Subject: Drive wheels for our pallet vehicles

We run automated pallet vehicles in our own warehouses and repair them ourselves. We need a vertical drive wheel unit, motor, brake and 230 mm wheel in one, that the vehicle steers. We will take 600 a year and aim to pay about 1,900 euros each.

Each wheel carries 1,500 kg. It must pull 940 N all day at 1.04 m/s, and 2,600 N for starts and ramps. With the power off it must hold against 3,500 N at the tread. The motor is rated 1.5 kW on our 24 V battery; our inverter gives at most 150 A a phase and needs motor speed and winding temperature back. Our harness ends in three M6 cable lugs, an eight-pole M12 plug and a three-pole M8 plug, both A-coded.

The unit hangs from a plate whose underside is 308 mm above the floor, on six M10 screws on a 235 mm circle. The plate may be opened to 205 mm inside that circle. Above its underside there is 280 mm of room; below it, keep within 170 mm of the steering axis, and 25 mm off the floor except at the wheel. Our steering arm has a 17 mm fork and one M8, 87 mm from that axis. It turns round and round without a stop. Two people with a small hoist fit the unit, so 65 kg is the limit.

Worn wheels are our main repair. A fitter should change one on the vehicle with hand tools in half an hour. The units work indoors and may not leave oil or tyre marks on the floor.

You are a gearbox maker with a foundry and machine shop. You have no machine that generates bevel teeth or grinds any teeth, and the price leaves no room to buy one.

**Design reasoning**

**What the floor asks of the wheel**

The tread runs at a radius of 115 mm. A pull of 940 N is 108 N m at the wheel, and 2,600 N is 300 N m. Holding 3,500 N takes 403 N m, so the brake, not the motor, sets the greatest torque in the gears. The vertical load is 14.7 kN.

At 1.04 m/s the wheel turns at about 86 rpm. A 1.5 kW motor at 2,590 rpm gives 5.5 N m, which calls for a ratio near 30.

**Endless steering without twisted cables**

If the motor turned with the wheel, three phases of 76 A would have to cross the steering axis through slip rings, which the operator would then maintain. A motor lying over the wheel does not fit either: there are 78 mm between the tread's crown and the plate, and the motor is 150 mm across.

So the motor stands upright on the fixed flange, in the plate's opening, and only the gearbox and wheel swivel below it. The motor's pinion lies on the steering axis, and the gearbox rolls round it. The cost is a small coupling: with the rotor held, one full turn of steering rolls the wheel π × 230 / 29.86 = 24 mm. The vehicle's control must allow for it.

**A ratio of 30 within 150 A**

At 150 A, twice its rated current, I expect about 11 N m from the motor. A single worm stage at 30:1 and about 75% efficiency would give 11 × 30 × 0.75 = 248 N m, short of 300. A helical stage and a spiral bevel stage lose far less.

The helical stage has 19 and 92 teeth of module 1.25 at 72 mm centres. The bevel stage has 6 and 37 teeth of module 3.5. Together they give 92/19 × 37/6 = 29.86. Rated torque before losses is 5.5 × 29.86 = 164 N m. At peak it is 328 N m, so the train may lose 9%.

Floor clearance limits the ring gear. At 130 mm across, its housing comes down to 29 mm above the floor; a 150 mm gear would bring that to about 19 mm.

We cannot generate or grind bevel teeth. They are ball-milled with full round roots, case-hardened, smoothed in the tub and lapped by hand as a pair. The ring gear's flanks are relieved 0.03 mm at both ends, so that the teeth bear in the middle.

A 16 N m spring-applied brake sits on top of the motor shaft, where the torque is smallest. It gives 16 × 29.86 = 478 N m at the wheel. The helical gear then carries 77.5 N m on a 20 mm shaft. One key would bear 258 MPa on its 12 × 2.5 mm flank; two bear 129 MPa each.

**Carrying 1,500 kg from one side**

A fork round the wheel would need its axle drawn at every wheel change. A single leg leaves the wheel free on five M12 nuts.

With both bearings inside the leg, the tread's middle would overhang the outer one by at least 42 mm and load it with about 30 kN. Instead a boss reaches into the dished wheel. Two 32008 taper bearings stand back to back in it, with their load lines about 41 mm apart and the outer one about 3 mm from the tread's middle. The outer bearing then carries about 16 kN.

The dish has a price: the wheel's rim hangs on its web at one end and bends at every turn. It is 14 mm thick at the open end, and just under 4 mm remain between it and the boss.

**A swivel 29 mm high**

The outer race is cut into the mounting flange and the inner race into a ring screwed to the gearbox. A bought slewing ring would need an adapter to reach the 235 mm circle, and its height would come off the gearbox deck.

One row of 58 balls of 10 mm runs on a 190 mm circle in four-point contact. The brake's 4,155 N at the floor, 293 mm below the race, tilts the swivel with 1,217 N m. The worst ball carries about (14,700/58 + 4 × 1,217/(0.19 × 58))/sin 45° = 980 N, to which the sideways force itself adds a few hundred. Both rings are 42CrMo4 with hardened, ground races.

The lid over the helical gears lies 0.5 mm below the deck, so the wheel load passes from housing to swivel ring without touching it.

**A motor that lifts out upwards**

We buy the stator, rotor and brake. An induction motor needs no magnets, and its length fits the room. The frame is a finned aluminium extrusion between two cast aluminium shields, which helps to keep the unit liftable. The stator is shrunk in 0.2 mm tight; at 130 °C the frame outgrows it by about 0.15 mm. With the bore at its upper limit, 0.04 mm wider, only about 0.01 mm of grip is left, so a 3 mm spring pin through the frame also holds the stator.

A 6206 below takes the pinion's thrust, and a 6205 above floats on a wave washer. The six motor screws lie on a 170 mm circle, outside the 156 mm upper shield, so with the unit off the vehicle a straight driver reaches them from above. The pinion passes its seal's lip with 3.5 mm a side.

Three copper links of 2 × 8 mm lead from the M6 studs to the winding. Brake and encoder share the M12 socket in the upper shield. The winding sensor has the M8 socket in the frame, so no lead ties stator and shield together.

**Making 600 a year**

Sand casting suits the three gearbox housings and both motor shields; dies would not pay back at this number. The main housing and the wheel core are ductile iron, the gearbox's lid and cover grey iron. The large gears, wheel shaft and swivel ring start as forgings, the small shafts as bar. The tread is polyurethane rubber cured on the iron core and keyed by three grooves.

**Oil, assembly and repair**

About 0.95 litre of oil reaches the filler's lower lip. The helical gear's teeth then dip 4.5 mm and the motor pinion's 7.5 mm.

The wheel shaft goes in from the wheel's side. The ring gear enters through a 136 mm side opening and is bolted up. The pinion shaft comes down from above in its own sleeve, on a shim that sets tooth contact. Then follow helical gear, side cover, lid, swivel, motor, brake and wheel.

The terminals stand 108 mm out, so the unit is held about 15 mm off centre while they pass the plate's opening. A wheel change leaves bearings, seal and oil untouched.

**Check against the brief**

- Wheel, 24 V, 1.5 kW, speed and temperature signals, harness connections: met, with 230 mm, three M6 studs, and A-coded sockets, M12 with eight poles and M8 with three.
- 940 N at 1.04 m/s: torque met, with 164 N m available before losses against 108. That the frame sheds the heat all day isn't shown; the winding's temperature must be worked out, then measured.
- 2,600 N within 150 A: to be tested, as it allows only 9% loss.
- Holding 3,500 N: met by the brake, 4,155 N if the floor gives a grip of 0.28. The stress in both stages' teeth at 478 N m has yet to be calculated before release.
- 1,500 kg: to be tested. This is the first weak spot. In grey iron I estimate a fatigue safety of 2.1 for the rim, and 1.5 with 0.3 g from the side. That is too little, as the rim could snap and drop a loaded vehicle, so the wheel core is cast in ductile iron like the main housing, at a somewhat higher price. Ductile iron bears about 180 MPa of alternating bending against grey iron's 120, or 1.5 times as much, which lifts the two figures to about 3.1 and 2.2. The unit is not released before the rim has passed its test.
- Plate: met, with its underside at 308 mm and six M10 threads on 235 mm.
- Steering arm: the M8 sits at 87 mm as asked, but the tab is 17 mm ±0.2, so it may come out too wide for the 17 mm fork. It needs a minus tolerance, set once the operator has given the fork's limits.
- Room above the plate's underside: met, 248 mm of 280.
- Radius below: met, 154 mm of 170.
- Floor clearance: to be tested with the load on. It is 29 mm as drawn, but I estimate that 1,500 kg flatten the tread by 2 mm, so after 2 mm of wear it falls below 25 mm. The wheel must therefore be changed once the loaded housing is down to 25 mm, at about 226 mm across, which leaves some 20 mm of its rubber unused. A groove in the tread's outer side marks this limit: its outer edge lies at 226 mm, so the wheel is due when the tread has worn down to it. Worn wheels are already the main repair, so we must ask the operator whether 2 mm of wear per wheel is enough.
- Endless steering: met, as no lead crosses the swivel and nothing stops it.
- Mass: met, 51 kg of 65, without oil as drawn; the first unit is to be weighed.
- Wheel change in half an hour: to be tested; it takes five nuts.
- No oil or tyre marks: to be tested.
- 600 a year: the processes are chosen for it; output is to be proved.
- Price: not costed; a costing against 1,900 euros is due before release. Sand castings, the extruded frame, unground teeth and standard bearings serve it.

Two more weak spots remain. The hand-lapped bevels must be kept as pairs. The shields' spigots have only 0.04 mm of drawn play in the frame, so both fits need gauging.

design.py (build123d, millimetres) builds the pieces and their assembly, and ends with product, the parts list, where each made piece names the folder of its shop programs. Part 1 of 3:

FILE: design.py
"""AGV vertical drive wheel unit: 1.5 kW induction motor, brake, swivel bearing, two-stage gearbox, 230 mm wheel."""
import functools
import math

from build123d import *

# Z is up and the swivel axis; the wheel's axis runs along X. Names in _X and _Z are places in the product.

# ---- Wheel
WHEEL_D, WHEEL_W, WHEEL_X = 230, 75, 3
TREAD_LEAN, TREAD_EDGE = 2.5, 3
WEAR_D, WEAR_GROOVE_W, WEAR_GROOVE_DEEP = 226, 2, 1  # the wheel is changed when its tread has worn down to this groove
CORE_D = 185
RIM_T = 14  # at the open end, where the rim bends at every turn
RIM_GROOVES, RIM_GROOVE_STEP, RIM_GROOVE_W, RIM_GROOVE_DEEP = 3, 22, 6, 2  # they key the tread
HUB_FOOT_D, HUB_FACE_D, HUB_RISE = 147, 120, 6.5
WEB_T, HUB_T, HUB_SEAT_D = 12, 14, 108
PILOT_D = 44
STUDS, STUD_PCD, STUD_D, STUD_L, STUD_HOLE = 5, 72, 12, 45, 13
STUD_SEAT_D, STUD_BITE, STUD_RIBS, STUD_KNURL_L, STUD_HEAD_D, STUD_HEAD_T = 12.5, 0.3, 36, 10, 17, 4  # the knurl's ribs cut into the reamed seat
WHEEL_TURN = 4
AXLE_Z = WHEEL_D / 2
WHEEL_IN_X, WHEEL_OUT_X = WHEEL_X - WHEEL_W / 2, WHEEL_X + WHEEL_W / 2
HUB_FACE_X = WHEEL_OUT_X + HUB_RISE
HUB_SEAT_X = HUB_FACE_X - HUB_T

# ---- Fits and screws
SLIP = 0.04  # comes off every spigot
PRESS = 0.015  # stands on every journal: m5 under taper cones, k6 under the motor's ball bearings
CUP_PRESS = 0.025  # comes off the seat of every taper cup: N7
DRAFT, MOULD_DRAFT, PIN_DRAFT = 1.5, 1, 0.6
PITCH = {3: 0.5, 4: 0.7, 5: 0.8, 6: 1, 8: 1.25, 10: 1.5, 12: 1.75}
CLEARANCE = {3: 3.4, 4: 4.5, 5: 5.5, 6: 6.6, 8: 9}
CAP_HEAD = {3: (5.5, 2.5), 5: (8.5, 4), 6: (10, 5), 8: (13, 6)}  # ISO 4762: head and key
COUNTERSUNK = {5: (11.2, 3, 11.4), 6: (13.44, 4, 13.6)}  # ISO 10642: head, key and countersink
WASHER = {6: (6.4, 12, 1.6), 12: (13, 24, 2.5)}  # ISO 7089: bore, outside, thickness
NUT = {6: (10, 5.2), 10: (16, 5), 12: (18, 10.8), 16: (24, 8)}  # ISO 4032 and, for M10 and M16, ISO 4035: flats and height
KEYWAY = {4: (2.5, 1.8), 6: (3.5, 2.8)}  # DIN 6885: depth in shaft and hub
O_RING_CORD, O_RING_DEEP, O_RING_WIDE = 2, 1.55, 2.65

# ---- Taper roller bearings, ISO 355: bore, outside, width, cone, cup, corner, roller, rollers, cup angle, roller lean, apex, roller distance
BEARING_32008 = (40, 68, 19, 19, 14.5, 1, 6.6, 22, 13.856, 12.358, -114.304, 126.157)
BEARING_32005 = (25, 47, 15, 15, 11.5, 0.6, 5.2, 19, 15.996, 13.995, -65.17, 74.429)
BEARING_30204 = (20, 47, 15.25, 14, 12, 1, 6.3, 14, 13.134, 11.067, -77.809, 87.262)
# ---- Ball bearings, ISO 15, with clearance C3 for a hot rotor: bore, outside, width, ball, balls
BEARING_6206 = (30, 62, 16, 9.5, 9)
BEARING_6205 = (25, 52, 15, 7.9, 9)
# ---- Lip seals, DIN 3760: shaft, bore, width
WHEEL_SEAL, MOTOR_SEAL = (50, 72, 8), (35, 47, 7)
SEAL_SLEEVE_L, SEAL_LEAD_IN = 20, (1.5, 3)  # the motor seal's track, wide enough for the pinion to pass the lip
SEAL_SLEEVE_BORE = BEARING_6206[0] - PRESS  # its press alone holds the sleeve and keeps the oil in
# ---- Screw plugs, DIN 908: thread, pitch, length, head, key; their rings, DIN 7603: bore, outside, thickness
DRAIN_PLUG, DRAIN_RING = (12, 1.5, 12, 17, 6), (12.2, 16, 1.5)
OIL_PLUG, OIL_RING = (10, 1, 8, 14, 5), (10.2, 14, 1)
# ---- Circlips, DIN 471 and 472: groove, its width, thickness, lug, back, gap
CLIP_62, CLIP_30, CLIP_20 = (65, 2.15, 2, 7.3, 5.5, 8.1), (28.6, 1.6, 1.5, 5, 3.5, 4.2), (19, 1.3, 1.2, 4, 2.6, 3.6)

# ---- First stage, helical
CENTRES = 72
MODULE, MOTOR_TEETH, GEAR_TEETH, SHIFT, BACKLASH = 1.25, 19, 92, 0.3, 0.08
HELIX = math.degrees(math.acos(MODULE * (MOTOR_TEETH + GEAR_TEETH) / 2 / CENTRES))
PINION_Z, PINION_W, PINION_BORE, PINION_KEY = 251, 20, 12, (4, 16)
GEAR_Z, GEAR_W, GEAR_WEB, GEAR_RIM_D, GEAR_HUB_D, GEAR_KEY = 254, 16, 8, 104, 32, (6, 18)
GEAR_KEY_TURNS = (0, 180)  # two keys bear the brake's 78 N m
GEAR_HOLES, GEAR_HOLE_D, GEAR_HOLE_PCD = 6, 18, 66  # hot oil rises through them, and a key reaches the sleeve's screws
PINION_NUT, GEAR_NUT = (10, 1), (16, 1.5)  # thread and pitch

# ---- Second stage, spiral bevel
BEVEL_MODULE, BEVEL_TEETH, RING_TEETH, BEVEL_FACE = 3.5, 6, 37, 20
BEVEL_PRESSURE, SPIRAL, BEVEL_BACKLASH = 25, 30, 0.15
BEVEL_CROWN = 0.03  # comes off the ring gear's flanks at toe and heel, so that the teeth bear in the middle
BEVEL_ADDENDUM, RING_ADDENDUM, BEVEL_THICK = 1.1, 0.45, 1.85  # in modules
CONE = BEVEL_MODULE / 2 * math.hypot(BEVEL_TEETH, RING_TEETH)
MEAN_CONE = CONE - BEVEL_FACE / 2
TWIST = math.tan(math.radians(SPIRAL)) * 2 * CONE / BEVEL_MODULE / MEAN_CONE  # radians times teeth, along 1 mm of cone
BEVEL_LEAD = 2 * math.pi * BEVEL_TEETH / TWIST
BEVEL_RUN_OUT, BEVEL_LIFT = 13, 9  # the pinion's gaps straighten and rise out of its collar
RING_BACK_X, RING_HUB_D, RING_WEB, RING_HUB_L = -46, 56, 11, 29
SPLINE_MODULE, SPLINE_TEETH, SPLINE_L, SPLINE_PLAY = 1, 36, 10, 0.06
# The shaft ends short of the hub's face, so the bolt's 40 kN (80 N m) clamp ring gear, shims, cones and spacer against the shaft's shoulder.
CLAMP_D, CLAMP_T, CLAMP_BOLT, CLAMP_GAP = 50, 10, (12, 35), 1

# ---- Wheel shaft
SHAFT_FLANGE_D, SHAFT_FLANGE_T, PILOT_L = 100, 12, 12
OUTER_CUP_X, INNER_CUP_X, NOSE_X = -15, -26, 14
RING_PILOT_L, RING_PILOT_DEEP, SPLINE_NECK_D, RING_SHIM = 6, 14, 33, (40, 50, 1)
SPACER_D, SPACER_PLAY, PRELOAD_SHIM = 48, 0.1, (40, 50, 0.5)  # between the cones
RING_PILOT_BORE = BEARING_32008[0]
SPACER_L = OUTER_CUP_X - INNER_CUP_X - PRELOAD_SHIM[2]
SHAFT_END_X = RING_BACK_X - RING_HUB_L + CLAMP_GAP

# ---- Pinion shaft and its sleeve
LOWER_CUP_Z, UPPER_CUP_Z, BEVEL_COLLAR_D, CONE_SHIM = 209, 224, 31, (20, 28, 0.5)
SLEEVE_Z, SLEEVE_D, SLEEVE_L, SLEEVE_WAIST = 244, 56, 47, 41
SLEEVE_FLANGE_D, SLEEVE_FLANGE_T, SLEEVE_PCD, SLEEVE_SCREWS, SLEEVE_SHIM_T = 85, 6, 69, 4, 0.5
GEAR_HUB_Z = UPPER_CUP_Z + BEARING_30204[2]
GEAR_TOP_Z = GEAR_Z + GEAR_WEB
CONE_SHOULDER_Z = GEAR_HUB_Z - BEARING_30204[3] - CONE_SHIM[2]
GEAR_KEY_Z = GEAR_HUB_Z + 1 + GEAR_KEY[1] / 2

# ---- Main housing: leg, head, deck, skirt and tab are one casting
DECK_Z, RING_Z = 263, 279
PARTING_X = -CENTRES
LEG_HALF, LEG_FRONT_X, LEG_EDGE, DRUM_Z = 81, -39, 5, 110
RIB_HALF, RIB_X, RIB_TURN = 88, (-77, -65), 45
BACK_HALF, BACK_X, BACK_Z = 69, -98, 140
BULGE_HALF, BULGE = 32, ((-107, 186), (-121, 244))
SEAT_BOSS = ((38, 226), (50, 238))  # radius and z: the wall round the sleeve's seat
LUMP, LUMP_Z, LUMP_EDGE, LUMP_CORNER = ((-154, 10), (-131, 43), (-89, 80.5)), 250, 8, 14
HEAD_X, HEAD_Z, HEAD_CORNER, NOSE_R, NOSE_TURN, GUSSET_Z = -7, 236, 8, 40, 56, 217
SKIRT_R, SKIRT_X, SKIRT_Z, SKIRT_CORNER, SKIRT_EDGE = (80, 90), (12, 77), 260, 6, 1.5
BLEND, SMALL_BLEND = 3, 2
BRACE_Y, BRACE_T, BRACE_TIP_X, BRACE_RISE = 32, 8, 59, 30
TAB_X, TAB_W, TAB_THREAD_X = 96, 17, 87  # the vehicle's steering arm forks over the tab, and takes one M8 from below
FOOT_HALF, FOOT_Z, FOOT_FRONT_X = 63, 33, -42
WHEEL_ROOM_R, BOSS_D, CHAMBER_R, CORED_SHOULDER_D = 119.5, 90, 69, 58
POCKET, POCKET_Z = ((-88, 37), (-88, 58), (-74, 58), (-66, 72), (-47, 72), (-47, 37)), (140, 234)
GEAR_ROOM_R, PINION_ROOM_R, GEAR_FLOOR_Z, SEAT_ROOM_R, NUT_ROOM_R = 62, 19, 252, 43.5, 17
SEAT_Z = SLEEVE_Z - SLEEVE_SHIM_T
SLEEVE_BORE_Z, SLEEVE_FLOOR_Z, THROAT_D = 195.5, 191.5, 38
JOINT_Z, JOINT_RING_R = 272.5, (64.5, 24.5)  # the floor of the upper housing's recess, and its O-ring round gear and pinion
OIL_HOLE_D, OIL_HOLE_Y = 10, 50
# About 0.95 litre of 80W-90 goes in at the filler, which is the level plug too, until it stands at the hole's lower lip.
# It then covers all four taper bearings, and both wheels of the first stage dip into it; hot, it stays under the breather.
OIL_FILLER_AT, PLUG_SPOT_D, PLUG_THREAD = (-55, 79), 15, 10
OIL_FILLER_Z, OIL_FILLER_DEEP = 263, 23
OIL_WAY_D = OIL_PLUG[0] - OIL_PLUG[1]
COVER_X, COVER_LEAN, OPENING_D, OPENING_L, COVER_SPOT_R = -95, 8, 136, 13.5, 87
JOINT_SCREWS = [(-142, 0), *[(x, side * y) for x, y in ((-83, 69), (-15, 47)) for side in (-1, 1)], (38, 0)]
DOWELS, DOWEL, DOWEL_PLAY = [(-55, -69), (3, 37)], (6, 16), 0.03
CAST_STOCK = 2.5

# ---- Side cover
SIDE_D, SIDE_T, SIDE_PCD, SIDE_SCREWS = 161, 5, 149, 8
SIDE_DOME_D, SIDE_DOME_H, SIDE_WALL, SIDE_SPIGOT_L, SIDE_GROOVE, SIDE_PLAY = 118, 10, 6, 7, 4.7, 0.14
DRAIN_R, DRAIN_BOSS_D = 47, 22
FORCING_THREADS = 2  # two of the cover's own screws go into these to force it off

# ---- Upper housing: the first stage's lid, sunk into the deck; it carries the motor's seal and centres the swivel ring
UPPER_PLAN, UPPER_CORNER = ((-149, 8), (-127, 41), (-87, 76), (-44, 76), (45, 16)), 9
UPPER_H, UPPER_EDGE, UPPER_PLAY = 6, 0.3, 0.3
RING_PILOT_D, RING_PILOT_H, SEAL_FLOOR, SEAL_LIP_D = 58, 5.5, 3.5, 41
# The breather stands upright over the helical gear's hub, out of its spray; the air leaves at the back, through the gap between lid and swivel ring.
BREATHER_AT, BREATHER_L, BREATHER_ROOM_D = (-66, 0), 7, 20

# ---- Swivel
RING_FOOT_D, RING_FOOT_H = 197, 3.5
RACE_D, RACE_Z, BALL_D, BALLS, RACE_GAP, RACE_ARC_R, RACE_PLAY = 190, 293, 10, 58, 2, 5.2, 0.015
RING_H, RING_WEB_T, RING_RIM_D, RING_PCD, RING_SCREWS, RING_STEP = 20.5, 8, 168, 140, 8, 29
FLANGE_Z, FLANGE_D, FLANGE_T = 286, 260, 22
MOUNT_PCD, MOUNT_SCREWS, MOUNT_D, MOUNT_MOUTH_D = 235, 6, 10, 11
NOTCH_TURN, NOTCH_W, NOTCH_DEEP, NOTCH_R = 60, 24, 10, 6
FLANGE_WEB_T, FILLER_D, FILLER_TIP, SET_SCREW, SET_SCREW_R, SET_SCREW_SEAT_D = 7, 11, 97.5, (5, 12), 106, 5.2
GREASE_WAY_D, LIP_SQUEEZE = 2, 0.4
NOTCH_FLOOR = FLANGE_D / 2 - NOTCH_DEEP

# ---- Motor
MOTOR_Z = FLANGE_Z + FLANGE_T
BASE_D, BASE_T = 184, 8
BASE_PCD, BASE_SCREWS, BASE_COUNTERBORE = 170, 6, (9.5, 5)  # a straight driver passes the upper shield
BASE_SPIGOT_D, BASE_SPIGOT_L, BASE_NOSE_D, BASE_NOSE_L, BASE_SEAT, BASE_FLOOR, BASE_LIP_D = 155, 6, 78, 18.5, 2, 6, 52
FRAME_Z = MOTOR_Z + BASE_T
FRAME_D, FRAME_L, FINS, FIN_ROOT_D, FIN_T = 150, 150, 56, 136, (4, 3)
FRAME_RAW_BORE, FRAME_FOOT_BORE, FRAME_SPIGOT_L, FRAME_SPIGOT_BORE, PAD_X, PAD_HALF = 122, 124, 4, 118, -70, 29
STATOR_D, STATOR_BORE, STACK_L, STACK_Z, SLOTS, AIR_GAP = 125, 78, 90, 340, 36, 0.3
SHRINK = 0.2  # the aluminium frame still grips at 130 C, with its bore at the upper limit
STATOR_PIN = (3, 12)  # its hole is drilled on into the stack after shrinking, so it holds both ways without play
WINDING_D, WINDING_H, SLOT_D, SLOT_W = (84, 112), 19, (81, 105), 4.5
ROTOR_BORE, ROTOR_PRESS, END_RING_D, END_RING_H = 32, 0.05, (50, 75), 10
TOP_Z = FRAME_Z + FRAME_L
TOP_D, TOP_H = 156, 28
TOP_BOSS_H, TOP_ROOM_H, TOP_HUB_D, TOP_BEARING, TOP_LIP_D = 9, 20, 66, 12, 28
WAVE_WASHER, WAVE_ROOM = (43.5, 51.6, 0.6, 2.7), 2.4  # bore, outside, strip and height; it is pressed into a lower room
TIE_PCD, TIE_BOLTS, TIE_L, TIE_COUNTERBORE = 143, 4, 180, (9.5, 8)
SENSOR_H, PULSE_RING_D, SENSOR_GAP, SENSOR_OUT, SENSOR_W, SENSOR_TURN = 6, 51.5, 0.6, 40, 26, -10
SENSOR_SCREW_R, SENSOR_SCREW_TURN, SENSOR_THREAD, SENSOR_PLUG_R = 30, 17, 6, 35
SOCKET_TURN, SOCKET_R, SOCKET_H = 105, 77, 11.5  # clear of the motor screws' driver
SOCKET_THREAD, SOCKET_SPOT_D, SOCKET_TAIL = (16, 1.5), 22, 19  # IEC 61076-2-101 M12 A
PROBE_AT, PROBE = (34, 34), (3, 12)
# The winding sensor has a socket of its own in the frame, so that no lead crosses to the upper shield.
PROBE_SOCKET_AT, PROBE_SOCKET_THREAD, PROBE_SOCKET_SPOT_D, PROBE_SOCKET_TAIL = (0, 67.5, 455), (10, 0.75), 16, 15  # IEC 61076-2-104 M8 A
SHAFT_Z = MOTOR_Z + BASE_SEAT
SHAFT_COLLAR_D, SHAFT_UPPER_D, CENTRE_HOLE = 38, 30, 2

# ---- Brake and its cover
COVER_Z = TOP_Z + TOP_H
COVER_D, COVER_H, COVER_T, COVER_EDGE = 124, 62, 1.5, 3
COVER_SCREW_TURNS, COVER_SCREW_H = (90, 180), 4.5
BRAKE_Z = COVER_Z + TOP_BOSS_H
BRAKE_D, BRAKE_H, BRAKE_PCD, BRAKE_SCREW_TURNS, BRAKE_SINK = 116, 50, 102, (30, 150, 270), 6.5
BRAKE_FLANGE, BRAKE_DISC, BRAKE_PLATE, BRAKE_GAP, BRAKE_SLEEVE = 6, 8, 6, 0.25, 10
BRAKE_BORE, BRAKE_HUB_D, BRAKE_HUB, BRAKE_KEY = 20, 32, (4, 24), (6, 14)
BRAKE_COIL, BRAKE_SPRINGS, BRAKE_SPRING_PCD, BRAKE_SPRING = (62, 86, 22), 6, 48, (7, 1.2, 18)
BRAKE_LEAD_R, BRAKE_LEAD_TURN, BRAKE_LEAD_HOLE = 55, 135, 6
BRAKE_SOCKET, LEAD_PLUG, LEAD_PLUG_NOSE = (5.9, 17), (5.6, 14), (4, 6)

# ---- Terminals
BLOCK_Z, BLOCK_W, BLOCK_H, BLOCK_T = 392, 56, 26, 18
POLE_STEP, POLE_DROP, POLE_L = 19, 5, 30
POLE_SLEEVE, BLOCK_SCREW_RISE, BLOCK_COUNTERBORE = (6.2, 9, 10), 6.5, (9.5, 9)
LINK_T, LINK_W, LINK_EYE_D, LINK_KNEE, LINK_LEAN, LINK_Z = 2, 8, 13, 19, 9, 453
LINK_END_X, LINK_BEND_R, TAIL_X, LINK_HOLE_D = -45, 2, -48, 13
COLLAR_D, COLLAR_BORE, COLLAR_L = 12.8, 9.5, 13  # the lead plate's collars line the frame's holes
LINK_SLEEVE_X, LINK_SLEEVE_L, LINK_SLEEVE_T = -76, 22, 0.3
PLATE_Z, PLATE_W, PLATE_H, PLATE_T, PLATE_SLOT, PLATE_SCREW_DROP = 451, 54, 22, 3, (11, 3), 6
POLES = [-POLE_STEP, 0, POLE_STEP]
BETWEEN_POLES = [-POLE_STEP / 2, POLE_STEP / 2]
POLE_Z, BLOCK_FACE_X, STATOR_PIN_Z = BLOCK_Z - POLE_DROP, PAD_X - BLOCK_T, BLOCK_Z + BLOCK_SCREW_RISE

UP, DOWN = (Align.CENTER, Align.CENTER, Align.MIN), (Align.CENTER, Align.CENTER, Align.MAX)
SLOPE = math.tan(math.radians(DRAFT))
WHEEL_AXIS = Location((0, 0, AXLE_Z), (0, 90, 0))
COVER_PLACE = Location((COVER_X, 0, DRUM_Z), (0, -90 - COVER_LEAN, 0))


# ================================================================ Sketches and holes that several pieces share
def polar(r, degrees):
    return r * math.cos(math.radians(degrees)), r * math.sin(math.radians(degrees))


def bolt_circle(pcd, count, first=0, step=None):
    return [polar(pcd / 2, first + k * (step or 360 / count)) for k in range(count)]


def trace(points):
    """The lines (a, b) and arcs (a, middle, b) of a closed outline. A corner may end in "C", size (a chamfer) or "R", size (a radius)."""
    stops = []
    for before, point, after in zip(points[-1:] + points[:-1], points, points[1:] + points[:1]):
        here = complex(*point[:2])
        if len(point) == 2:
            stops.append([here])
            continue
        back, on = ((complex(*p[:2]) - here) / abs(complex(*p[:2]) - here) for p in (before, after))
        half = math.acos((back / on).real) / 2
        if point[2] == "C":
            stops.append([here + back * point[3], here + on * point[3]])
        else:
            reach, crown = point[3] / math.tan(half), point[3] / math.sin(half) - point[3]
            stops.append([here + back * reach, here + (back + on) / abs(back + on) * crown, here + on * reach])
    runs = [run for stop, after in zip(stops, stops[1:] + stops[:1]) for run in (stop, [stop[-1], after[0]]) if abs(run[0] - run[-1]) > 1e-6]
    return [[(p.real, p.imag) for p in run] for run in runs]


def grown(points, amount):
    """The outline with its sides moved outward. The amount is a size, or a function of a side's two ends."""
    spots = [complex(*p[:2]) for p in points]
    pairs = list(zip(spots, spots[1:] + spots[:1]))
    sense = math.copysign(1, sum((a.conjugate() * b).imag for a, b in pairs))
    sides = [((b - a) / abs(b - a), amount((a.real, a.imag), (b.real, b.imag)) if callable(amount) else amount) for a, b in pairs]
    moved = []
    for here, point, (way, out), (next_way, next_out) in zip(spots, points, sides[-1:] + sides[:-1], sides):
        turn = next_way / way if sense > 0 else way / next_way
        along = (next_out - out * turn.real) / turn.imag if abs(turn.imag) > 1e-9 else 0
        spot, corner = here + way * (along - 1j * sense * out), point[2:]
        if corner:
            change = min(out, next_out) * math.copysign(1, turn.imag) if corner[0] == "R" else out + next_out
            corner = (corner[0], corner[1] + change) if corner[1] + change > 0 else ()
        moved.append((spot.real, spot.imag, *corner))
    return moved


def sketch(points, plane=Plane.XY):
    edges = [Edge.make_line(*run) if len(run) == 2 else Edge.make_three_point_arc(*run) for run in trace(points)]
    return plane * Face(Wire(edges))


def half_section(points):
    """(radius, z) points, to be revolved about Z."""
    return sketch(points, Plane.XZ)


def mirrored(half):
    """A plan that is symmetric about the X axis, from its points at +Y."""
    return [*half, *[(p[0], -p[1], *p[2:]) for p in reversed(half) if p[1]]]


def drilled(d, depth):
    """A blind hole down from z = 0, with the drill's point."""
    return Solid.revolve(half_section([(0, 0), (d / 2, 0), (d / 2, -depth), (0, -depth - 0.3 * d)]), 360, Axis.Z)


def tapped(d, depth):
    """A blind coarse thread down from z = 0, drilled two pitches deeper."""
    core, end = round(d - PITCH[d] + 0.01, 1), depth + 2 * PITCH[d]
    return Solid.revolve(half_section([(0, 0), (d / 2, 0), (d / 2, -depth), (core / 2, -depth), (core / 2, -end), (0, -end - 0.3 * core)]), 360, Axis.Z)


def plug_hole(depth):
    """The spot face, thread and oil way of the filler plug, down from its seat at z = 0."""
    spot, thread, way = PLUG_SPOT_D / 2, OIL_PLUG[0] / 2, OIL_WAY_D / 2
    return Solid.revolve(half_section([(0, 10), (spot, 10), (spot, 0), (thread, 0), (thread, -PLUG_THREAD), (way, -PLUG_THREAD), (way, -depth), (0, -depth - 0.6 * way)]), 360, Axis.Z)


def pear(big, small):
    """The plan round both wheels of the first stage."""
    turn = math.degrees(math.acos((big - small) / CENTRES))
    (bx, by), (sx, sy) = polar(big, turn), polar(small, turn)
    return Wire([Edge.make_three_point_arc((bx - CENTRES, by), (-big - CENTRES, 0), (bx - CENTRES, -by)), Edge.make_line((bx - CENTRES, -by), (sx, -sy)),
                 Edge.make_three_point_arc((sx, -sy), (small, 0), (sx, sy)), Edge.make_line((sx, sy), (bx - CENTRES, by))])


def key_seat(d, key, z):
    """Where a DIN 6885 key lies, on the +X side of a shaft."""
    return Plane(origin=(d / 2 - KEYWAY[key[0]][0], 0, z), x_dir=(0, 0, 1), z_dir=(1, 0, 0))


def keyway(d, key):
    reach = d / 2 + KEYWAY[key[0]][1]
    return sketch(mirrored([(0, key[0] / 2), (reach, key[0] / 2)]))


# ================================================================ Teeth
def involute_flank(module, teeth, shift=0, backlash=0, helix=0, tip=1, root=1.25, steps=2):
    """(radius, half the tooth's angle in degrees) from root to tip, pressure angle 20 degrees."""
    lean = math.cos(math.radians(helix))
    pitch, pressure = module * teeth / 2 / lean, math.atan(math.tan(math.radians(20)) / lean)
    base, low, high = pitch * math.cos(pressure), pitch + module * (shift - root), pitch + module * (shift + tip)
    thick = (module * (math.pi / 2 + 2 * shift * math.tan(math.radians(20))) - backlash) / lean
    rolled = lambda r: math.tan(a := math.acos(min(base / r, 1))) - a
    return [(r, math.degrees(thick / 2 / pitch + rolled(pitch) - rolled(r))) for r in (low + (high - low) * k / steps for k in range(steps + 1))]


def helical_section(teeth, shift):
    flank, edges = involute_flank(MODULE, teeth, shift, BACKLASH, HELIX, steps=4), []
    for k in range(teeth):
        turn, after = 360 * k / teeth, 360 * (k + 1) / teeth
        rise, fall = [polar(r, turn - a) for r, a in flank], [polar(r, turn + a) for r, a in reversed(flank)]
        edges += [Edge.make_spline([Vector(p) for p in rise]), Edge.make_three_point_arc(rise[-1], polar(flank[-1][0], turn), fall[0]), Edge.make_spline([Vector(p) for p in fall]),
                  Edge.make_three_point_arc(fall[-1], polar(flank[0][0], (turn + after) / 2), polar(flank[0][0], after - flank[0][1]))]
    return Face(Wire(edges))


def helical_lead(teeth):
    return math.pi * MODULE * teeth / math.sin(math.radians(HELIX))


def helical_tip(teeth, shift):
    return involute_flank(MODULE, teeth, shift, BACKLASH, HELIX)[-1][0]


def spline_outline(inner):
    """The involute spline of the wheel shaft, or the hole that takes it."""
    flank = involute_flank(SPLINE_MODULE, SPLINE_TEETH, backlash=-SPLINE_PLAY / 2 if inner else SPLINE_PLAY / 2, tip=1.15 if inner else 1, root=1 if inner else 1.25)
    return [polar(r, 360 * k / SPLINE_TEETH + side * a) for k in range(SPLINE_TEETH) for side in (-1, 1) for r, a in flank[::-side]]


def pitch_cone(teeth):
    return math.asin(teeth * BEVEL_MODULE / 2 / CONE)


def on_cone(teeth, distance, height):
    """(radius, z from the apex) of a point that lies so many modules above the pitch cone."""
    angle = pitch_cone(teeth) + height * BEVEL_MODULE / CONE
    return distance * math.sin(angle), distance * math.cos(angle)


def bevel_gap_profile(teeth):
    """(cone angle, turn) across one gap: spherical involutes, joined by a full round root."""
    pinion, pitch, unit = teeth == BEVEL_TEETH, pitch_cone(teeth), BEVEL_MODULE / CONE
    base = math.asin(math.sin(pitch) * math.cos(math.radians(BEVEL_PRESSURE)))
    rolled = lambda a: math.acos(min(math.cos(a) / math.cos(base), 1)) / math.sin(base) - math.acos(min(math.tan(base) / math.tan(a), 1))
    wide = math.pi - BEVEL_THICK + BEVEL_BACKLASH / BEVEL_MODULE if pinion else BEVEL_THICK
    low, high = (base + 0.03 * unit, pitch + (BEVEL_ADDENDUM + 0.2) * unit) if pinion else (pitch - unit, pitch + (RING_ADDENDUM + 0.3) * unit)
    flank = [(a, wide / teeth + rolled(a) - rolled(pitch)) for a in (low + (high - low) * k / 5 for k in range(6))]
    meet = math.radians(12 if pinion else 22)  # where the root's ellipse runs into the flank
    half = flank[0][1] * math.sin(low) / math.cos(meet)
    deep = half * (1.05 if pinion else 0.87)
    root = [(a := low - deep * (math.sin(t) - math.sin(meet)), half * math.cos(t) / math.sin(a)) for t in (meet + (math.pi / 2 - meet) * k / 4 for k in range(4, 0, -1))]
    return [(a, -turn) for a, turn in reversed((root + flank)[1:])] + root + flank


@functools.cache
def bevel_gap(teeth):
    """One tooth gap about the apex, with its middle on +X at the mean cone. The two gears wind opposite ways."""
    pinion, pitch, profile, sections = teeth == BEVEL_TEETH, pitch_cone(teeth), bevel_gap_profile(teeth), []
    beyond = lambda distance: (max(distance - CONE, 0) / BEVEL_RUN_OUT) ** 2 if pinion else 0
    wind = lambda distance: (1 if pinion else -1) * TWIST * (distance - MEAN_CONE - BEVEL_RUN_OUT * beyond(distance) / 2) / teeth
    crowned = lambda distance: 1 if pinion else 1 + BEVEL_CROWN * (2 * (distance - MEAN_CONE) / BEVEL_FACE) ** 2 / (BEVEL_THICK / teeth * distance)
    first, last, count = CONE - BEVEL_FACE - 3, CONE + (BEVEL_RUN_OUT if pinion else 3), 13 if pinion else 5
    for station in (first + (last - first) * k / (count - 1) for k in range(count)):
        normal = Vector(0, 0, 1) if pinion else Vector(*polar(math.sin(pitch), math.degrees(wind(station))), math.cos(pitch))
        lift, points = BEVEL_LIFT * beyond(station), []
        for angle, turn in profile:
            distance = station
            for _ in range(6):
                way = Vector(*polar(math.sin(angle), math.degrees(turn * crowned(distance) + wind(distance))), math.cos(angle))
                distance = station / way.dot(normal)
            points.append(way * distance + Vector(*polar(lift, math.degrees(wind(station)))))
        mouth = [p + (Vector(*polar(3, math.degrees(wind(station)))) if pinion else Vector()) for p in (points[-1], points[0])]
        lid = [points[-1], *mouth, points[0]] if pinion else mouth
        sections.append(Wire([Edge.make_spline(points), *(Edge.make_line(a, b) for a, b in zip(lid, lid[1:]))]))
    return Solid.make_loft(sections)


# ================================================================ Wheel
RIM_GROOVE_PLACES = [WHEEL_X + (k - (RIM_GROOVES - 1) / 2) * RIM_GROOVE_STEP for k in range(RIM_GROOVES)]


def rim_grooves():
    return [Pos(0, 0, x - RIM_GROOVE_W / 2) * plain_ring(CORE_D - 2 * RIM_GROOVE_DEEP, CORE_D, RIM_GROOVE_W) for x in RIM_GROOVE_PLACES]


def tread_outline():
    return [(CORE_D / 2, WHEEL_IN_X), (WHEEL_D / 2, WHEEL_IN_X + TREAD_LEAN, "R", TREAD_EDGE), (WHEEL_D / 2, WHEEL_OUT_X - TREAD_LEAN, "R", TREAD_EDGE), (CORE_D / 2, WHEEL_OUT_X)]


def make_tread():
    """Cross-linked polyurethane, 93 Shore A, cured hot on the blasted and primed core; it fills the rim's grooves."""
    with BuildPart() as tread:
        revolve(half_section(tread_outline()), Axis.Z)
        add(Pos(0, 0, WHEEL_OUT_X - TREAD_LEAN - WEAR_GROOVE_DEEP) * plain_ring(WEAR_D - 2 * WEAR_GROOVE_W, WEAR_D, 2 * TREAD_LEAN), mode=Mode.SUBTRACT)
        add(rim_grooves())
    return tread.part


def wheel_core_outline():
    web, rim = WHEEL_OUT_X - WEB_T, CORE_D / 2 - RIM_T
    return [(PILOT_D / 2, HUB_FACE_X, "C", 1), (HUB_FACE_D / 2, HUB_FACE_X), (HUB_FOOT_D / 2, WHEEL_OUT_X), (CORE_D / 2, WHEEL_OUT_X), (CORE_D / 2, WHEEL_IN_X), (rim, WHEEL_IN_X),
            (rim - (web - WHEEL_IN_X) * SLOPE, web, "R", 6), (HUB_FOOT_D / 2 - 5, web), (HUB_FACE_D / 2, HUB_SEAT_X + 2), (HUB_SEAT_D / 2 + 2, HUB_SEAT_X + 2), (HUB_SEAT_D / 2, HUB_SEAT_X), (PILOT_D / 2, HUB_SEAT_X, "C", 1.5)]


STUD_PLACES = bolt_circle(STUD_PCD, STUDS, 180)


def make_wheel_core():
    with BuildPart() as core:
        revolve(half_section(wheel_core_outline()), Axis.Z)
        add(rim_grooves(), mode=Mode.SUBTRACT)
        with Locations((0, 0, HUB_FACE_X)), Locations(*STUD_PLACES):
            Hole(STUD_HOLE / 2, HUB_T + 1)
    return core.part


def wheel_shaft_outline():
    journal, track, spline = (BEARING_32008[0] + PRESS) / 2, WHEEL_SEAL[0] / 2, SPLINE_MODULE * (SPLINE_TEETH + 2) / 2
    back, shoulder, step = HUB_SEAT_X - SHAFT_FLANGE_T, OUTER_CUP_X + BEARING_32008[2], RING_BACK_X - RING_PILOT_L
    return [(0, HUB_SEAT_X + PILOT_L), ((PILOT_D - SLIP) / 2, HUB_SEAT_X + PILOT_L, "C", 1), ((PILOT_D - SLIP) / 2, HUB_SEAT_X, "R", 1), (SHAFT_FLANGE_D / 2, HUB_SEAT_X, "C", 1), (SHAFT_FLANGE_D / 2, back, "C", 1),
            (track, back, "R", 2), (track, shoulder + 2.5), (track - 1, shoulder), (journal, shoulder, "R", 0.8), (journal, step, "C", 0.7), (SPLINE_NECK_D / 2, step, "R", 1.5),
            (SPLINE_NECK_D / 2, SHAFT_END_X + SPLINE_L + 0.5, "R", 1.5), (spline, SHAFT_END_X + SPLINE_L + 0.5), (spline, SHAFT_END_X, "C", 0.7), (0, SHAFT_END_X)]


CLAMP_THREAD = 27


def make_wheel_shaft():
    with BuildPart() as shaft:
        revolve(half_section(wheel_shaft_outline()), Axis.Z)
        with BuildSketch(Plane.XY.offset(SHAFT_END_X)):
            Circle(BEARING_32008[0] / 2)
            add(sketch(spline_outline(False)), mode=Mode.SUBTRACT)
        extrude(amount=SPLINE_L + 1.5, mode=Mode.SUBTRACT)
        with Locations(Location((0, 0, SHAFT_END_X), (180, 0, 0))):
            add(tapped(CLAMP_BOLT[0], CLAMP_THREAD), mode=Mode.SUBTRACT)
        with Locations((0, 0, HUB_SEAT_X)), Locations(*STUD_PLACES):
            Hole(STUD_SEAT_D / 2, SHAFT_FLANGE_T + 1)
    return shaft.part


def spacer_outline():
    bore = (BEARING_32008[0] + SPACER_PLAY) / 2
    return [(bore, 0, "C", 0.5), (SPACER_D / 2, 0, "C", 0.3), (SPACER_D / 2, SPACER_L, "C", 0.3), (bore, SPACER_L, "C", 0.5)]


def make_bearing_spacer():
    with BuildPart() as spacer:
        revolve(half_section(spacer_outline()), Axis.Z)
    return spacer.part


def clamp_washer_outline():
    return [(STUD_HOLE / 2, 0), (CLAMP_D / 2, 0, "C", 0.5), (CLAMP_D / 2, CLAMP_T, "C", 0.5), (STUD_HOLE / 2, CLAMP_T)]


def make_clamp_washer():
    with BuildPart() as washer:
        revolve(half_section(clamp_washer_outline()), Axis.Z)
    return washer.part


# ================================================================ Gears and their shafts
def ring_gear_outline():
    """About the apex of the pitch cone."""
    back, heel, toe = RING_BACK_X + CENTRES, on_cone(RING_TEETH, CONE, RING_ADDENDUM), on_cone(RING_TEETH, CONE - BEVEL_FACE, RING_ADDENDUM)
    web, end, bore = back - RING_WEB, back - RING_HUB_L, SPLINE_MODULE * (SPLINE_TEETH - 2) / 2 - 0.1
    return [(bore, end, "C", 0.5), (RING_HUB_D / 2, end, "C", 1), (RING_HUB_D / 2, web, "R", 2), (toe[0], web, "R", 2), toe, heel, (heel[0], back, "C", 2),
            (RING_PILOT_BORE / 2, back, "C", 0.5), (RING_PILOT_BORE / 2, back - RING_PILOT_DEEP), (bore, back - RING_PILOT_DEEP - 3)]


def make_ring_gear():
    # The shop has no bevel generator, so the teeth are ball-milled and have full round roots
    # Nor has it a lapping machine: after hardening both bevels are smoothed in the tub, then lapped together by hand and kept as a pair
    with BuildPart() as gear:
        revolve(half_section(ring_gear_outline()), Axis.Z)
        with PolarLocations(0, RING_TEETH, 180):
            add(bevel_gap(RING_TEETH), mode=Mode.SUBTRACT)
        extrude(sketch(spline_outline(True)), RING_HUB_L, both=True, mode=Mode.SUBTRACT)
    return gear.part


def bevel_pinion_outline():
    """About the apex of the pitch cone."""
    toe, collar, lower, upper, thread = on_cone(BEVEL_TEETH, CONE - BEVEL_FACE, BEVEL_ADDENDUM), BEVEL_COLLAR_D / 2, (BEARING_32005[0] + PRESS) / 2, (BEARING_30204[0] + PRESS) / 2, GEAR_NUT[0] / 2
    shoulder, step, nut = LOWER_CUP_Z - BEARING_32005[2] - AXLE_Z, CONE_SHOULDER_Z - AXLE_Z, GEAR_TOP_Z - AXLE_Z
    end, neck = nut + NUT[GEAR_NUT[0]][1] + 1, thread - 1.15
    return [(0, toe[1]), toe, (collar, toe[1] * collar / toe[0]), (collar, shoulder, "C", 0.3), (lower, shoulder, "R", 0.5), (lower, step, "C", 0.7), (upper, step),
            (upper, nut - 2, "C", 0.5), (neck, nut - 2), (neck, nut + 1), (thread, nut + 1), (thread, end, "C", 1), (0, end)]


def make_bevel_pinion():
    with BuildPart() as shaft:
        revolve(half_section(bevel_pinion_outline()), Axis.Z)
        with PolarLocations(0, BEVEL_TEETH, 180 / BEVEL_TEETH):
            add(bevel_gap(BEVEL_TEETH), mode=Mode.SUBTRACT)
        for turn in GEAR_KEY_TURNS:
            with BuildSketch(Rot(0, 0, turn) * key_seat(BEARING_30204[0], GEAR_KEY, GEAR_KEY_Z - AXLE_Z).location):
                SlotOverall(GEAR_KEY[1], GEAR_KEY[0])
            extrude(amount=GEAR_KEY[0], mode=Mode.SUBTRACT)
    return shaft.part


def helical_gear_outline(outside):
    """From the lower face of the rim."""
    hub, bore = GEAR_HUB_Z - GEAR_Z, BEARING_30204[0] / 2
    return [(bore, hub, "C", 0.5), (GEAR_HUB_D / 2, hub, "C", 1), (GEAR_HUB_D / 2, 0, "R", 2), (outside, 0), (outside, GEAR_W), (GEAR_RIM_D / 2, GEAR_W), (GEAR_RIM_D / 2 - GEAR_W + GEAR_WEB, GEAR_WEB, "R", 3), (bore, GEAR_WEB, "C", 0.5)]


GEAR_HOLE_PLACES = bolt_circle(GEAR_HOLE_PCD, GEAR_HOLES, 30)


def make_helical_gear():
    with BuildPart() as gear:
        add(Solid.extrude_linear_with_rotation(helical_section(GEAR_TEETH, -SHIFT), (0, 0, 0), (0, 0, GEAR_W), -360 * GEAR_W / helical_lead(GEAR_TEETH)))
        Cylinder(GEAR_RIM_D / 2 + 1, GEAR_W, align=UP, mode=Mode.SUBTRACT)
        revolve(half_section(helical_gear_outline(GEAR_RIM_D / 2 + 1)), Axis.Z)
        for turn in GEAR_KEY_TURNS:
            extrude(Rot(0, 0, turn) * keyway(BEARING_30204[0], GEAR_KEY), GEAR_W, both=True, mode=Mode.SUBTRACT)
        with Locations(*GEAR_HOLE_PLACES):
            Hole(GEAR_HOLE_D / 2)
    return gear.part


def motor_pinion_outline(outside):
    return [(PINION_BORE / 2, 0, "C", 0.5), (outside, 0), (outside, PINION_W), (PINION_BORE / 2, PINION_W, "C", 0.7)]


def make_motor_pinion():
    with BuildPart() as pinion:
        add(Solid.extrude_linear_with_rotation(helical_section(MOTOR_TEETH, SHIFT), (0, 0, 0), (0, 0, PINION_W), 360 * PINION_W / helical_lead(MOTOR_TEETH)))
        Hole(PINION_BORE / 2 + 1)
        revolve(half_section(motor_pinion_outline(PINION_BORE / 2 + 1)), Axis.Z)
        extrude(keyway(PINION_BORE, PINION_KEY), PINION_W, both=True, mode=Mode.SUBTRACT)
    return pinion.part


def sleeve_outline():
    """From the underside of the flange."""
    seat, waist, outside, lower, upper = (BEARING_32005[1] - CUP_PRESS) / 2, SLEEVE_WAIST / 2, (SLEEVE_D - SLIP) / 2, LOWER_CUP_Z - SLEEVE_Z, UPPER_CUP_Z - SLEEVE_Z
    return [(seat, -SLEEVE_L, "C", 0.5), (outside, -SLEEVE_L, "C", 1), (outside, 0), (SLEEVE_FLANGE_D / 2, 0, "C", 0.5), (SLEEVE_FLANGE_D / 2, SLEEVE_FLANGE_T, "C", 0.3), (seat, SLEEVE_FLANGE_T, "C", 0.5),
            (seat, upper), (waist, upper), (waist, lower), (seat, lower)]


SLEEVE_PLACES = bolt_circle(SLEEVE_PCD, SLEEVE_SCREWS, 45)


def make_bearing_sleeve():
    with BuildPart() as sleeve:
        revolve(half_section(sleeve_outline()), Axis.Z)
        with Locations((0, 0, SLEEVE_FLANGE_T)), Locations(*SLEEVE_PLACES):
            CounterSinkHole(CLEARANCE[6] / 2, COUNTERSUNK[6][2] / 2, SLEEVE_FLANGE_T, 90)
    return sleeve.part


SHIM_BORE = SLEEVE_D + 1


def make_sleeve_shim():
    with BuildPart() as shim:
        Cylinder(SLEEVE_FLANGE_D / 2, SLEEVE_SHIM_T, align=UP)
        Hole(SHIM_BORE / 2)
        with Locations(*SLEEVE_PLACES):
            Hole(CLEARANCE[6] / 2)
    return shim.part


# ================================================================ Housings, drawn where they stand
def side(x):
    """Half the gearbox's width; it falls by the draft to both sides of the parting."""
    return LEG_HALF - abs(x - PARTING_X) * SLOPE


def rib_plan():
    crown = lambda x: RIB_HALF - abs(x - PARTING_X) * 3 * SLOPE
    return [(RIB_X[0], crown(RIB_X[0]), "R", 3), (PARTING_X, RIB_HALF), (RIB_X[1], crown(RIB_X[1]), "R", 3), (RIB_X[1] + 1, side(RIB_X[1] + 1), "R", 3)]


def across(x, points):
    """A sketch of (y, z) points, square to the pull at x."""
    return sketch(points, Plane.YZ.offset(x))


def drafted_block(x, half, low, high):
    """A block that runs from the parting to x."""
    less = abs(x - PARTING_X) * SLOPE
    return Solid.make_loft([across(at, [(-half + d, low + d), (half - d, low + d), (half - d, high), (-half + d, high)]).outer_wire() for at, d in ((PARTING_X, 0), (x, less))], ruled=True)


def behind_cover(offset=0):
    """All that lies outside the side cover's face."""
    return Solid.make_box(400, 400, 100, Plane(COVER_PLACE * Pos(-200, -200, offset)))


def leg_section(ribbed):
    """Half the leg's plan, from the rib's back or the parting to the front face."""
    back = [(RIB_X[0], 0), *rib_plan()] if ribbed else [(PARTING_X, 0), (PARTING_X, LEG_HALF)]
    return sketch([*back, (LEG_FRONT_X, side(LEG_FRONT_X), "R", LEG_EDGE), (LEG_FRONT_X, 0)], Plane.XY.offset(DRUM_Z))


UNDER_DECK = Plane((SKIRT_X[1], 0, DECK_Z), z_dir=(-SLOPE, 0, 1))


def housing_skirt():
    """The conical part of the deck, which stands out over the head."""
    with BuildPart() as skirt:
        with Locations(Location((0, 0, SKIRT_Z), (0, 0, 180))):
            Cone(*SKIRT_R, RING_Z - SKIRT_Z, align=UP)
        split(bisect_by=Plane.YZ.offset(SKIRT_X[0]))
        split(bisect_by=Plane.YZ.offset(SKIRT_X[1]), keep=Keep.BOTTOM)
        fillet(skirt.faces().sort_by(Axis.X)[-1].edges().filter_by(GeomType.LINE, reverse=True), SKIRT_CORNER)
        split(bisect_by=UNDER_DECK)
        fillet(skirt.faces().sort_by(Axis.Z)[0].edges().sort_by(Axis.X)[1:], SKIRT_EDGE)
    return skirt.part


def housing_brace(y):
    """It rises from the nose and runs out into the deck."""
    ends = [(x, BRACE_T / 2 - (x - NOSE_R) * SLOPE, DECK_Z + (x - BRACE_TIP_X) * math.tan(math.radians(BRACE_RISE))) for x in (SKIRT_X[0] + 6, BRACE_TIP_X + 6)]
    return Solid.make_loft([across(x, [(y - t, low, "R", BLEND), (y + t, low, "R", BLEND), (y + t, RING_Z - 1), (y - t, RING_Z - 1)]).outer_wire() for x, t, low in ends], ruled=True)


@functools.cache
def housing_head():
    """The leg, with the rib along the parting, and the head that reaches over the wheel, blended into deck and braces."""
    corner, far = polar(NOSE_R, NOSE_TURN), 2 * NOSE_R
    profile = [(RIB_X[0], DRUM_Z), (LEG_FRONT_X, DRUM_Z), (LEG_FRONT_X, GUSSET_Z, "R", HEAD_CORNER), (HEAD_X, HEAD_Z, "R", 2 * HEAD_CORNER),
               (far, HEAD_Z + (far - HEAD_X) * SLOPE), (far, RING_Z), (RIB_X[0], RING_Z)]
    wheel_room = [(LEG_FRONT_X + 1, AXLE_Z), (LEG_FRONT_X + 1, AXLE_Z + WHEEL_ROOM_R, "R", BLEND), (0, AXLE_Z + WHEEL_ROOM_R - LEG_FRONT_X * SLOPE), (0, AXLE_Z)]
    with BuildPart() as head:
        with BuildSketch(Plane.XY.offset(DRUM_Z)) as plan:
            add(sketch(mirrored([*rib_plan(), (HEAD_X, side(HEAD_X), "R", HEAD_CORNER), corner])))
            with Locations(Rot(0, 0, 180)):
                Circle(NOSE_R)
            fillet(plan.vertices().filter_by_position(Axis.X, corner[0] - 1, corner[0] + 1), HEAD_CORNER)
        extrude(amount=RING_Z - DRUM_Z)
        extrude(sketch(profile, Plane.XZ), RIB_HALF + 1, both=True, mode=Mode.INTERSECT)
        # one round runs up the leg's edges, along the gussets and round the nose
        fillet(head.edges().filter_by(Axis.Z).filter_by_position(Axis.X, LEG_FRONT_X - 1, LEG_FRONT_X + 1), LEG_EDGE)
        revolve(sketch(wheel_room, Plane.XZ), Axis((0, 0, AXLE_Z), (1, 0, 0)), mode=Mode.SUBTRACT)
        # the deck is blended to the head while it is still too wide, and then cut back to the sides
        with BuildPart():
            extrude(sketch(mirrored([(LEG_FRONT_X, RIB_HALF), (NOSE_R + 2 * BLEND, RIB_HALF)]), Plane.XY.offset(SKIRT_Z - BLEND)), RING_Z - SKIRT_Z + BLEND, dir=(0, 0, 1))
            split(bisect_by=UNDER_DECK)
        fillet(head.edges(Select.NEW).filter_by_position(Axis.Z, SKIRT_Z - BLEND, DECK_Z), BLEND)
        root = SKIRT_X[0]
        for way in (-1, 1):
            spare = [(LEG_FRONT_X - 1, side(LEG_FRONT_X - 1)), (root, side(root)), (NOSE_R + 2 * BLEND, NOSE_R), (far, NOSE_R), (far, 2 * RIB_HALF), (LEG_FRONT_X - 1, 2 * RIB_HALF)]
            extrude(sketch([(x, way * y) for x, y in spare], Plane.XY.offset(LUMP_Z)), RING_Z - LUMP_Z, dir=(0, 0, 1), mode=Mode.SUBTRACT)
        add(housing_skirt())
        add([housing_brace(y) for y in (-BRACE_Y, BRACE_Y)])
        fillet(head.edges(Select.NEW), SMALL_BLEND)
    return head.part


def housing_tab():
    """As cast, with stock on its flanks."""
    root, half = SKIRT_X[1] - BLEND, TAB_W / 2 + CAST_STOCK
    with BuildPart() as tab:
        extrude(sketch(mirrored([(root, half + (TAB_X - root) * SLOPE), (TAB_X, half)]), Plane.XY.offset(SKIRT_Z)), RING_Z - SKIRT_Z, dir=(0, 0, 1))
        split(bisect_by=UNDER_DECK)
    return tab.part

@functools.cache
def housing_body(stock=0):
    """The outside of the main housing; stock stands on the cover's face and the wheel boss."""
    drum_axis, level, rear = Axis((0, 0, DRUM_Z), (1, 0, 0)), Plane.XY.offset(DRUM_Z), COVER_X - 20
    with BuildPart() as body:
        add(housing_head())
        add(housing_tab())
        # the leg's round lower end, and the foot
        for ribbed, start, arc in ((False, 180, 180), (True, 180, RIB_TURN), (True, 360 - RIB_TURN, RIB_TURN)):
            revolve(leg_section(ribbed).rotate(drum_axis, start), drum_axis, arc)
        add(drafted_block(FOOT_FRONT_X, FOOT_HALF, FOOT_Z, DRUM_Z - 35))
        # drum and foot behind the parting, cut off by the cover's face
        with BuildPart():
            revolve(sketch([(rear, 0), (rear, side(rear)), (PARTING_X, LEG_HALF), (PARTING_X, 0)], level), drum_axis)
            add(drafted_block(rear, FOOT_HALF, FOOT_Z, DRUM_Z - 35))
            add(behind_cover(stock), mode=Mode.SUBTRACT)
        add(drafted_block(BACK_X, BACK_HALF, BACK_Z, LUMP_Z))
        with BuildPart():
            add(drafted_block(BULGE[1][0] - 5, BULGE_HALF, BULGE[0][1] - 2, LUMP_Z))
            extrude(sketch([(PARTING_X, BULGE[0][1] - 2), (BULGE[0][0] + 2, BULGE[0][1] - 2), *BULGE, (BULGE[1][0], LUMP_Z), (PARTING_X, LUMP_Z)], Plane.XZ), RIB_HALF, both=True, mode=Mode.INTERSECT)
        wall = [(0, SEAT_BOSS[0][1]), *SEAT_BOSS, (SEAT_BOSS[1][0], LUMP_Z), (0, LUMP_Z)]
        revolve(Pos(-CENTRES, 0) * Rot(0, 0, 90) * half_section(wall), Axis((-CENTRES, 0, 0), (0, 0, 1)), 180)
        # the lump that holds the helical gear
        with BuildPart():
            plan = mirrored([*[(*corner, "R", LUMP_CORNER) for corner in LUMP], (PARTING_X, side(LUMP[2][0]) + 0.4)])
            inset = grown(plan, lambda a, b: 0 if a[0] == b[0] == PARTING_X else -LUMP_EDGE)
            loft([sketch(plan, Plane.XY.offset(RING_Z)), sketch(plan, Plane.XY.offset(LUMP_Z)), sketch(inset, Plane.XY.offset(LUMP_Z - LUMP_EDGE - 1))], ruled=True)
            split(bisect_by=Plane((PARTING_X, 0, LUMP_Z - LUMP_EDGE - 0.8), z_dir=(SLOPE, 0, 1)))
        # boss that reaches into the wheel
        boss = [(0, LEG_FRONT_X - 1), (CHAMBER_R + 7, LEG_FRONT_X - 1), (CHAMBER_R + 5, LEG_FRONT_X + 7, "R", 4), (BOSS_D / 2 + 1.5, LEG_FRONT_X + 19, "R", 8), (BOSS_D / 2 + 0.3, NOSE_X - 2), (BOSS_D / 2 - 0.15 * stock, NOSE_X + stock), (0, NOSE_X + stock)]
        revolve(sketch(boss, Plane(WHEEL_AXIS * Rot(90, 0, 0))), Axis((0, 0, AXLE_Z), (1, 0, 0)))
    return body.part


@functools.cache
def housing_room():
    """What the core leaves: the ring gear's chamber, the pockets in the leg, and the bores with their stock."""
    seat, wall = BEARING_32008[1] / 2 - CAST_STOCK, LEG_FRONT_X - 5
    chamber = [(0, COVER_X - 20), (CHAMBER_R, COVER_X - 20), (CHAMBER_R, wall + 1, "R", 6), (CHAMBER_R - 4, wall + 5), (BOSS_D / 2 - 2, wall + 15, "R", 3), (BOSS_D / 2 - 4, wall + 3, "R", 2), (seat, wall + 3),
               (seat, INNER_CUP_X - CAST_STOCK), (CORED_SHOULDER_D / 2, INNER_CUP_X - CAST_STOCK), (CORED_SHOULDER_D / 2, OUTER_CUP_X + CAST_STOCK), (seat, OUTER_CUP_X + CAST_STOCK), (seat, NOSE_X + 5), (0, NOSE_X + 5)]
    with BuildPart() as room:
        revolve(sketch(chamber, Plane(WHEEL_AXIS * Rot(90, 0, 0))), Axis((0, 0, AXLE_Z), (1, 0, 0)))
        add(behind_cover(-OPENING_L), mode=Mode.SUBTRACT)
        with Locations(COVER_PLACE * Pos(0, 0, -OPENING_L - 1)):
            Cylinder(OPENING_D / 2 - CAST_STOCK, OPENING_L + 6, align=UP)
        for way in (-1, 1):
            extrude(sketch([(x, way * y, "R", 4) for x, y in POCKET], Plane.XY.offset(POCKET_Z[0])), POCKET_Z[1] - POCKET_Z[0], dir=(0, 0, 1))
        with Locations((-CENTRES, 0, SLEEVE_FLOOR_Z)):
            Cylinder(THROAT_D / 2, SLEEVE_FLOOR_Z - AXLE_Z - CHAMBER_R / 2, align=DOWN)
            Cylinder(SLEEVE_D / 2 - CAST_STOCK, GEAR_FLOOR_Z - SLEEVE_FLOOR_Z, align=UP)
        for big, small, z in ((SEAT_ROOM_R, NUT_ROOM_R, SEAT_Z), (GEAR_ROOM_R, PINION_ROOM_R, GEAR_FLOOR_Z)):
            extrude(Pos(0, 0, z + CAST_STOCK) * Face(pear(big - CAST_STOCK, small - CAST_STOCK)), RING_Z + 8 - z - CAST_STOCK, dir=(0, 0, 1))
    return room.part


SIDE_PLACES, FORCING_PLACES = bolt_circle(SIDE_PCD, SIDE_SCREWS), bolt_circle(SIDE_PCD, FORCING_THREADS, 180 / SIDE_SCREWS)
OIL_FILLER_PLACE = Location((*OIL_FILLER_AT, OIL_FILLER_Z), (-90, 0, 0))
RING_PLACES = bolt_circle(RING_PCD, RING_SCREWS, -RING_STEP * (RING_SCREWS - 1) / 2, RING_STEP)
HEAD_RING_PLACES, DECK_RING_PLACES = [RING_PLACES[0], RING_PLACES[-1]], RING_PLACES[1:-1]
RING_THREAD, JOINT_THREAD, SLEEVE_THREAD, SIDE_THREAD, DOWEL_DEEP, DOWEL_IN = 13.5, 7.5, 11.5, 8.5, 12, 10.5
JOINT_GROOVE_W, LEAD_IN, INNER_FACE_X = 2.5, 0.7, LEG_FRONT_X - 2


def upper_plan(more=0):
    return grown(mirrored([(*corner, "R", UPPER_CORNER) for corner in UPPER_PLAN]), more)


def make_main_housing():
    with BuildPart() as housing:
        add(housing_body())
        add(housing_room(), mode=Mode.SUBTRACT)
        # deck: the swivel ring's and the steering arm's threads
        with Locations((0, 0, RING_Z)):
            with Locations(*HEAD_RING_PLACES):
                add(tapped(8, RING_THREAD), mode=Mode.SUBTRACT)
            with Locations(*DECK_RING_PLACES, (TAB_THREAD_X, 0)):
                Hole(8 / 2, RING_Z - SKIRT_Z)
        # the tab's flanks, for the steering arm's fork
        for way in (-1, 1):
            flank = [(TAB_X, 0), (TAB_X, way * TAB_W / 2, "R", SMALL_BLEND), (SKIRT_X[1], way * TAB_W / 2), (SKIRT_X[1], way * TAB_W), (TAB_X + 1, way * TAB_W), (TAB_X + 1, 0)]
            extrude(sketch(flank, Plane.XY.offset(SKIRT_Z)), RING_Z - SKIRT_Z, dir=(0, 0, 1), mode=Mode.SUBTRACT)
        # recess for the upper housing, room for the first stage, O-ring groove, screws and dowels
        extrude(sketch(upper_plan(UPPER_PLAY), Plane.XY.offset(JOINT_Z)), RING_Z - JOINT_Z, dir=(0, 0, 1), mode=Mode.SUBTRACT)
        for big, small, z in ((SEAT_ROOM_R, NUT_ROOM_R, SEAT_Z), (GEAR_ROOM_R, PINION_ROOM_R, GEAR_FLOOR_Z)):
            extrude(Pos(0, 0, z) * Face(pear(big, small)), JOINT_Z - z, dir=(0, 0, 1), mode=Mode.SUBTRACT)
        outer, inner = (pear(JOINT_RING_R[0] + w, JOINT_RING_R[1] + w) for w in (JOINT_GROOVE_W / 2, -JOINT_GROOVE_W / 2))
        extrude(Pos(0, 0, JOINT_Z) * Face(outer, [inner]), O_RING_DEEP, dir=(0, 0, -1), mode=Mode.SUBTRACT)
        with Locations((0, 0, JOINT_Z)):
            with Locations(*JOINT_SCREWS):
                add(tapped(5, JOINT_THREAD), mode=Mode.SUBTRACT)
            with Locations(*DOWELS):
                add(drilled(DOWEL[0], DOWEL_DEEP), mode=Mode.SUBTRACT)
            with Locations((-CENTRES, -OIL_HOLE_Y), (-CENTRES, OIL_HOLE_Y)):
                Hole(OIL_HOLE_D / 2, JOINT_Z - POCKET_Z[1] + 1)
        # filler, which sets the oil's level
        with Locations(OIL_FILLER_PLACE):
            add(plug_hole(OIL_FILLER_DEEP), mode=Mode.SUBTRACT)
        # seat of the bearing sleeve
        with Locations((-CENTRES, 0, SEAT_Z)):
            Cylinder(SLEEVE_D / 2, SEAT_Z - SLEEVE_BORE_Z, align=DOWN, mode=Mode.SUBTRACT)
            Cone(SLEEVE_D / 2, SLEEVE_D / 2 + LEAD_IN, LEAD_IN, align=DOWN, mode=Mode.SUBTRACT)
            with Locations(*SLEEVE_PLACES):
                add(tapped(6, SLEEVE_THREAD), mode=Mode.SUBTRACT)
        # seats of the wheel bearings and the seal
        cup, seal, step = (BEARING_32008[1] - CUP_PRESS) / 2, WHEEL_SEAL[1] / 2, NOSE_X - WHEEL_SEAL[2]
        for seat in ([(0, INNER_FACE_X), (cup + LEAD_IN, INNER_FACE_X), (cup, INNER_FACE_X + LEAD_IN), (cup, INNER_CUP_X), (0, INNER_CUP_X)],
                     [(0, OUTER_CUP_X), (cup, OUTER_CUP_X), (cup, step, "C", LEAD_IN), (seal, step), (seal, NOSE_X - LEAD_IN), (seal + LEAD_IN, NOSE_X), (0, NOSE_X)]):
            revolve(sketch(seat, Plane(WHEEL_AXIS * Rot(90, 0, 0))), Axis((0, 0, AXLE_Z), (1, 0, 0)), mode=Mode.SUBTRACT)
        # side opening
        with Locations(COVER_PLACE):
            Cylinder(COVER_SPOT_R, 20, align=UP, mode=Mode.SUBTRACT)
            Cylinder(OPENING_D / 2, OPENING_L + 1, align=DOWN, mode=Mode.SUBTRACT)
            Cone(OPENING_D / 2, OPENING_D / 2 + 1, 1, align=DOWN, mode=Mode.SUBTRACT)
            with Locations(*SIDE_PLACES):
                add(tapped(5, SIDE_THREAD), mode=Mode.SUBTRACT)
    return housing.part


def side_cover_outline():
    """From the face that lies on the housing."""
    spigot, inside, floor = (OPENING_D - SIDE_PLAY) / 2, OPENING_D / 2 - 7, SIDE_DOME_H - SIDE_WALL
    return [(0, SIDE_DOME_H), (SIDE_DOME_D / 2, SIDE_DOME_H, "R", 4), (SIDE_DOME_D / 2 + 8, SIDE_T, "R", 4), (SIDE_D / 2, SIDE_T, "C", 1), (SIDE_D / 2, 0), (spigot, 0),
            (spigot, O_RING_WIDE - SIDE_GROOVE), (spigot - O_RING_DEEP, O_RING_WIDE - SIDE_GROOVE), (spigot - O_RING_DEEP, -SIDE_GROOVE), (spigot, -SIDE_GROOVE),
            (spigot, -SIDE_SPIGOT_L, "C", 0.7), (inside, -SIDE_SPIGOT_L), (inside - 3, floor, "R", 4), (0, floor)]


def drain_boss():
    return Pos(-DRAIN_R, 0, -2) * Solid.make_cone(DRAIN_BOSS_D / 2, DRAIN_BOSS_D / 2 + 2, SIDE_DOME_H - 1)
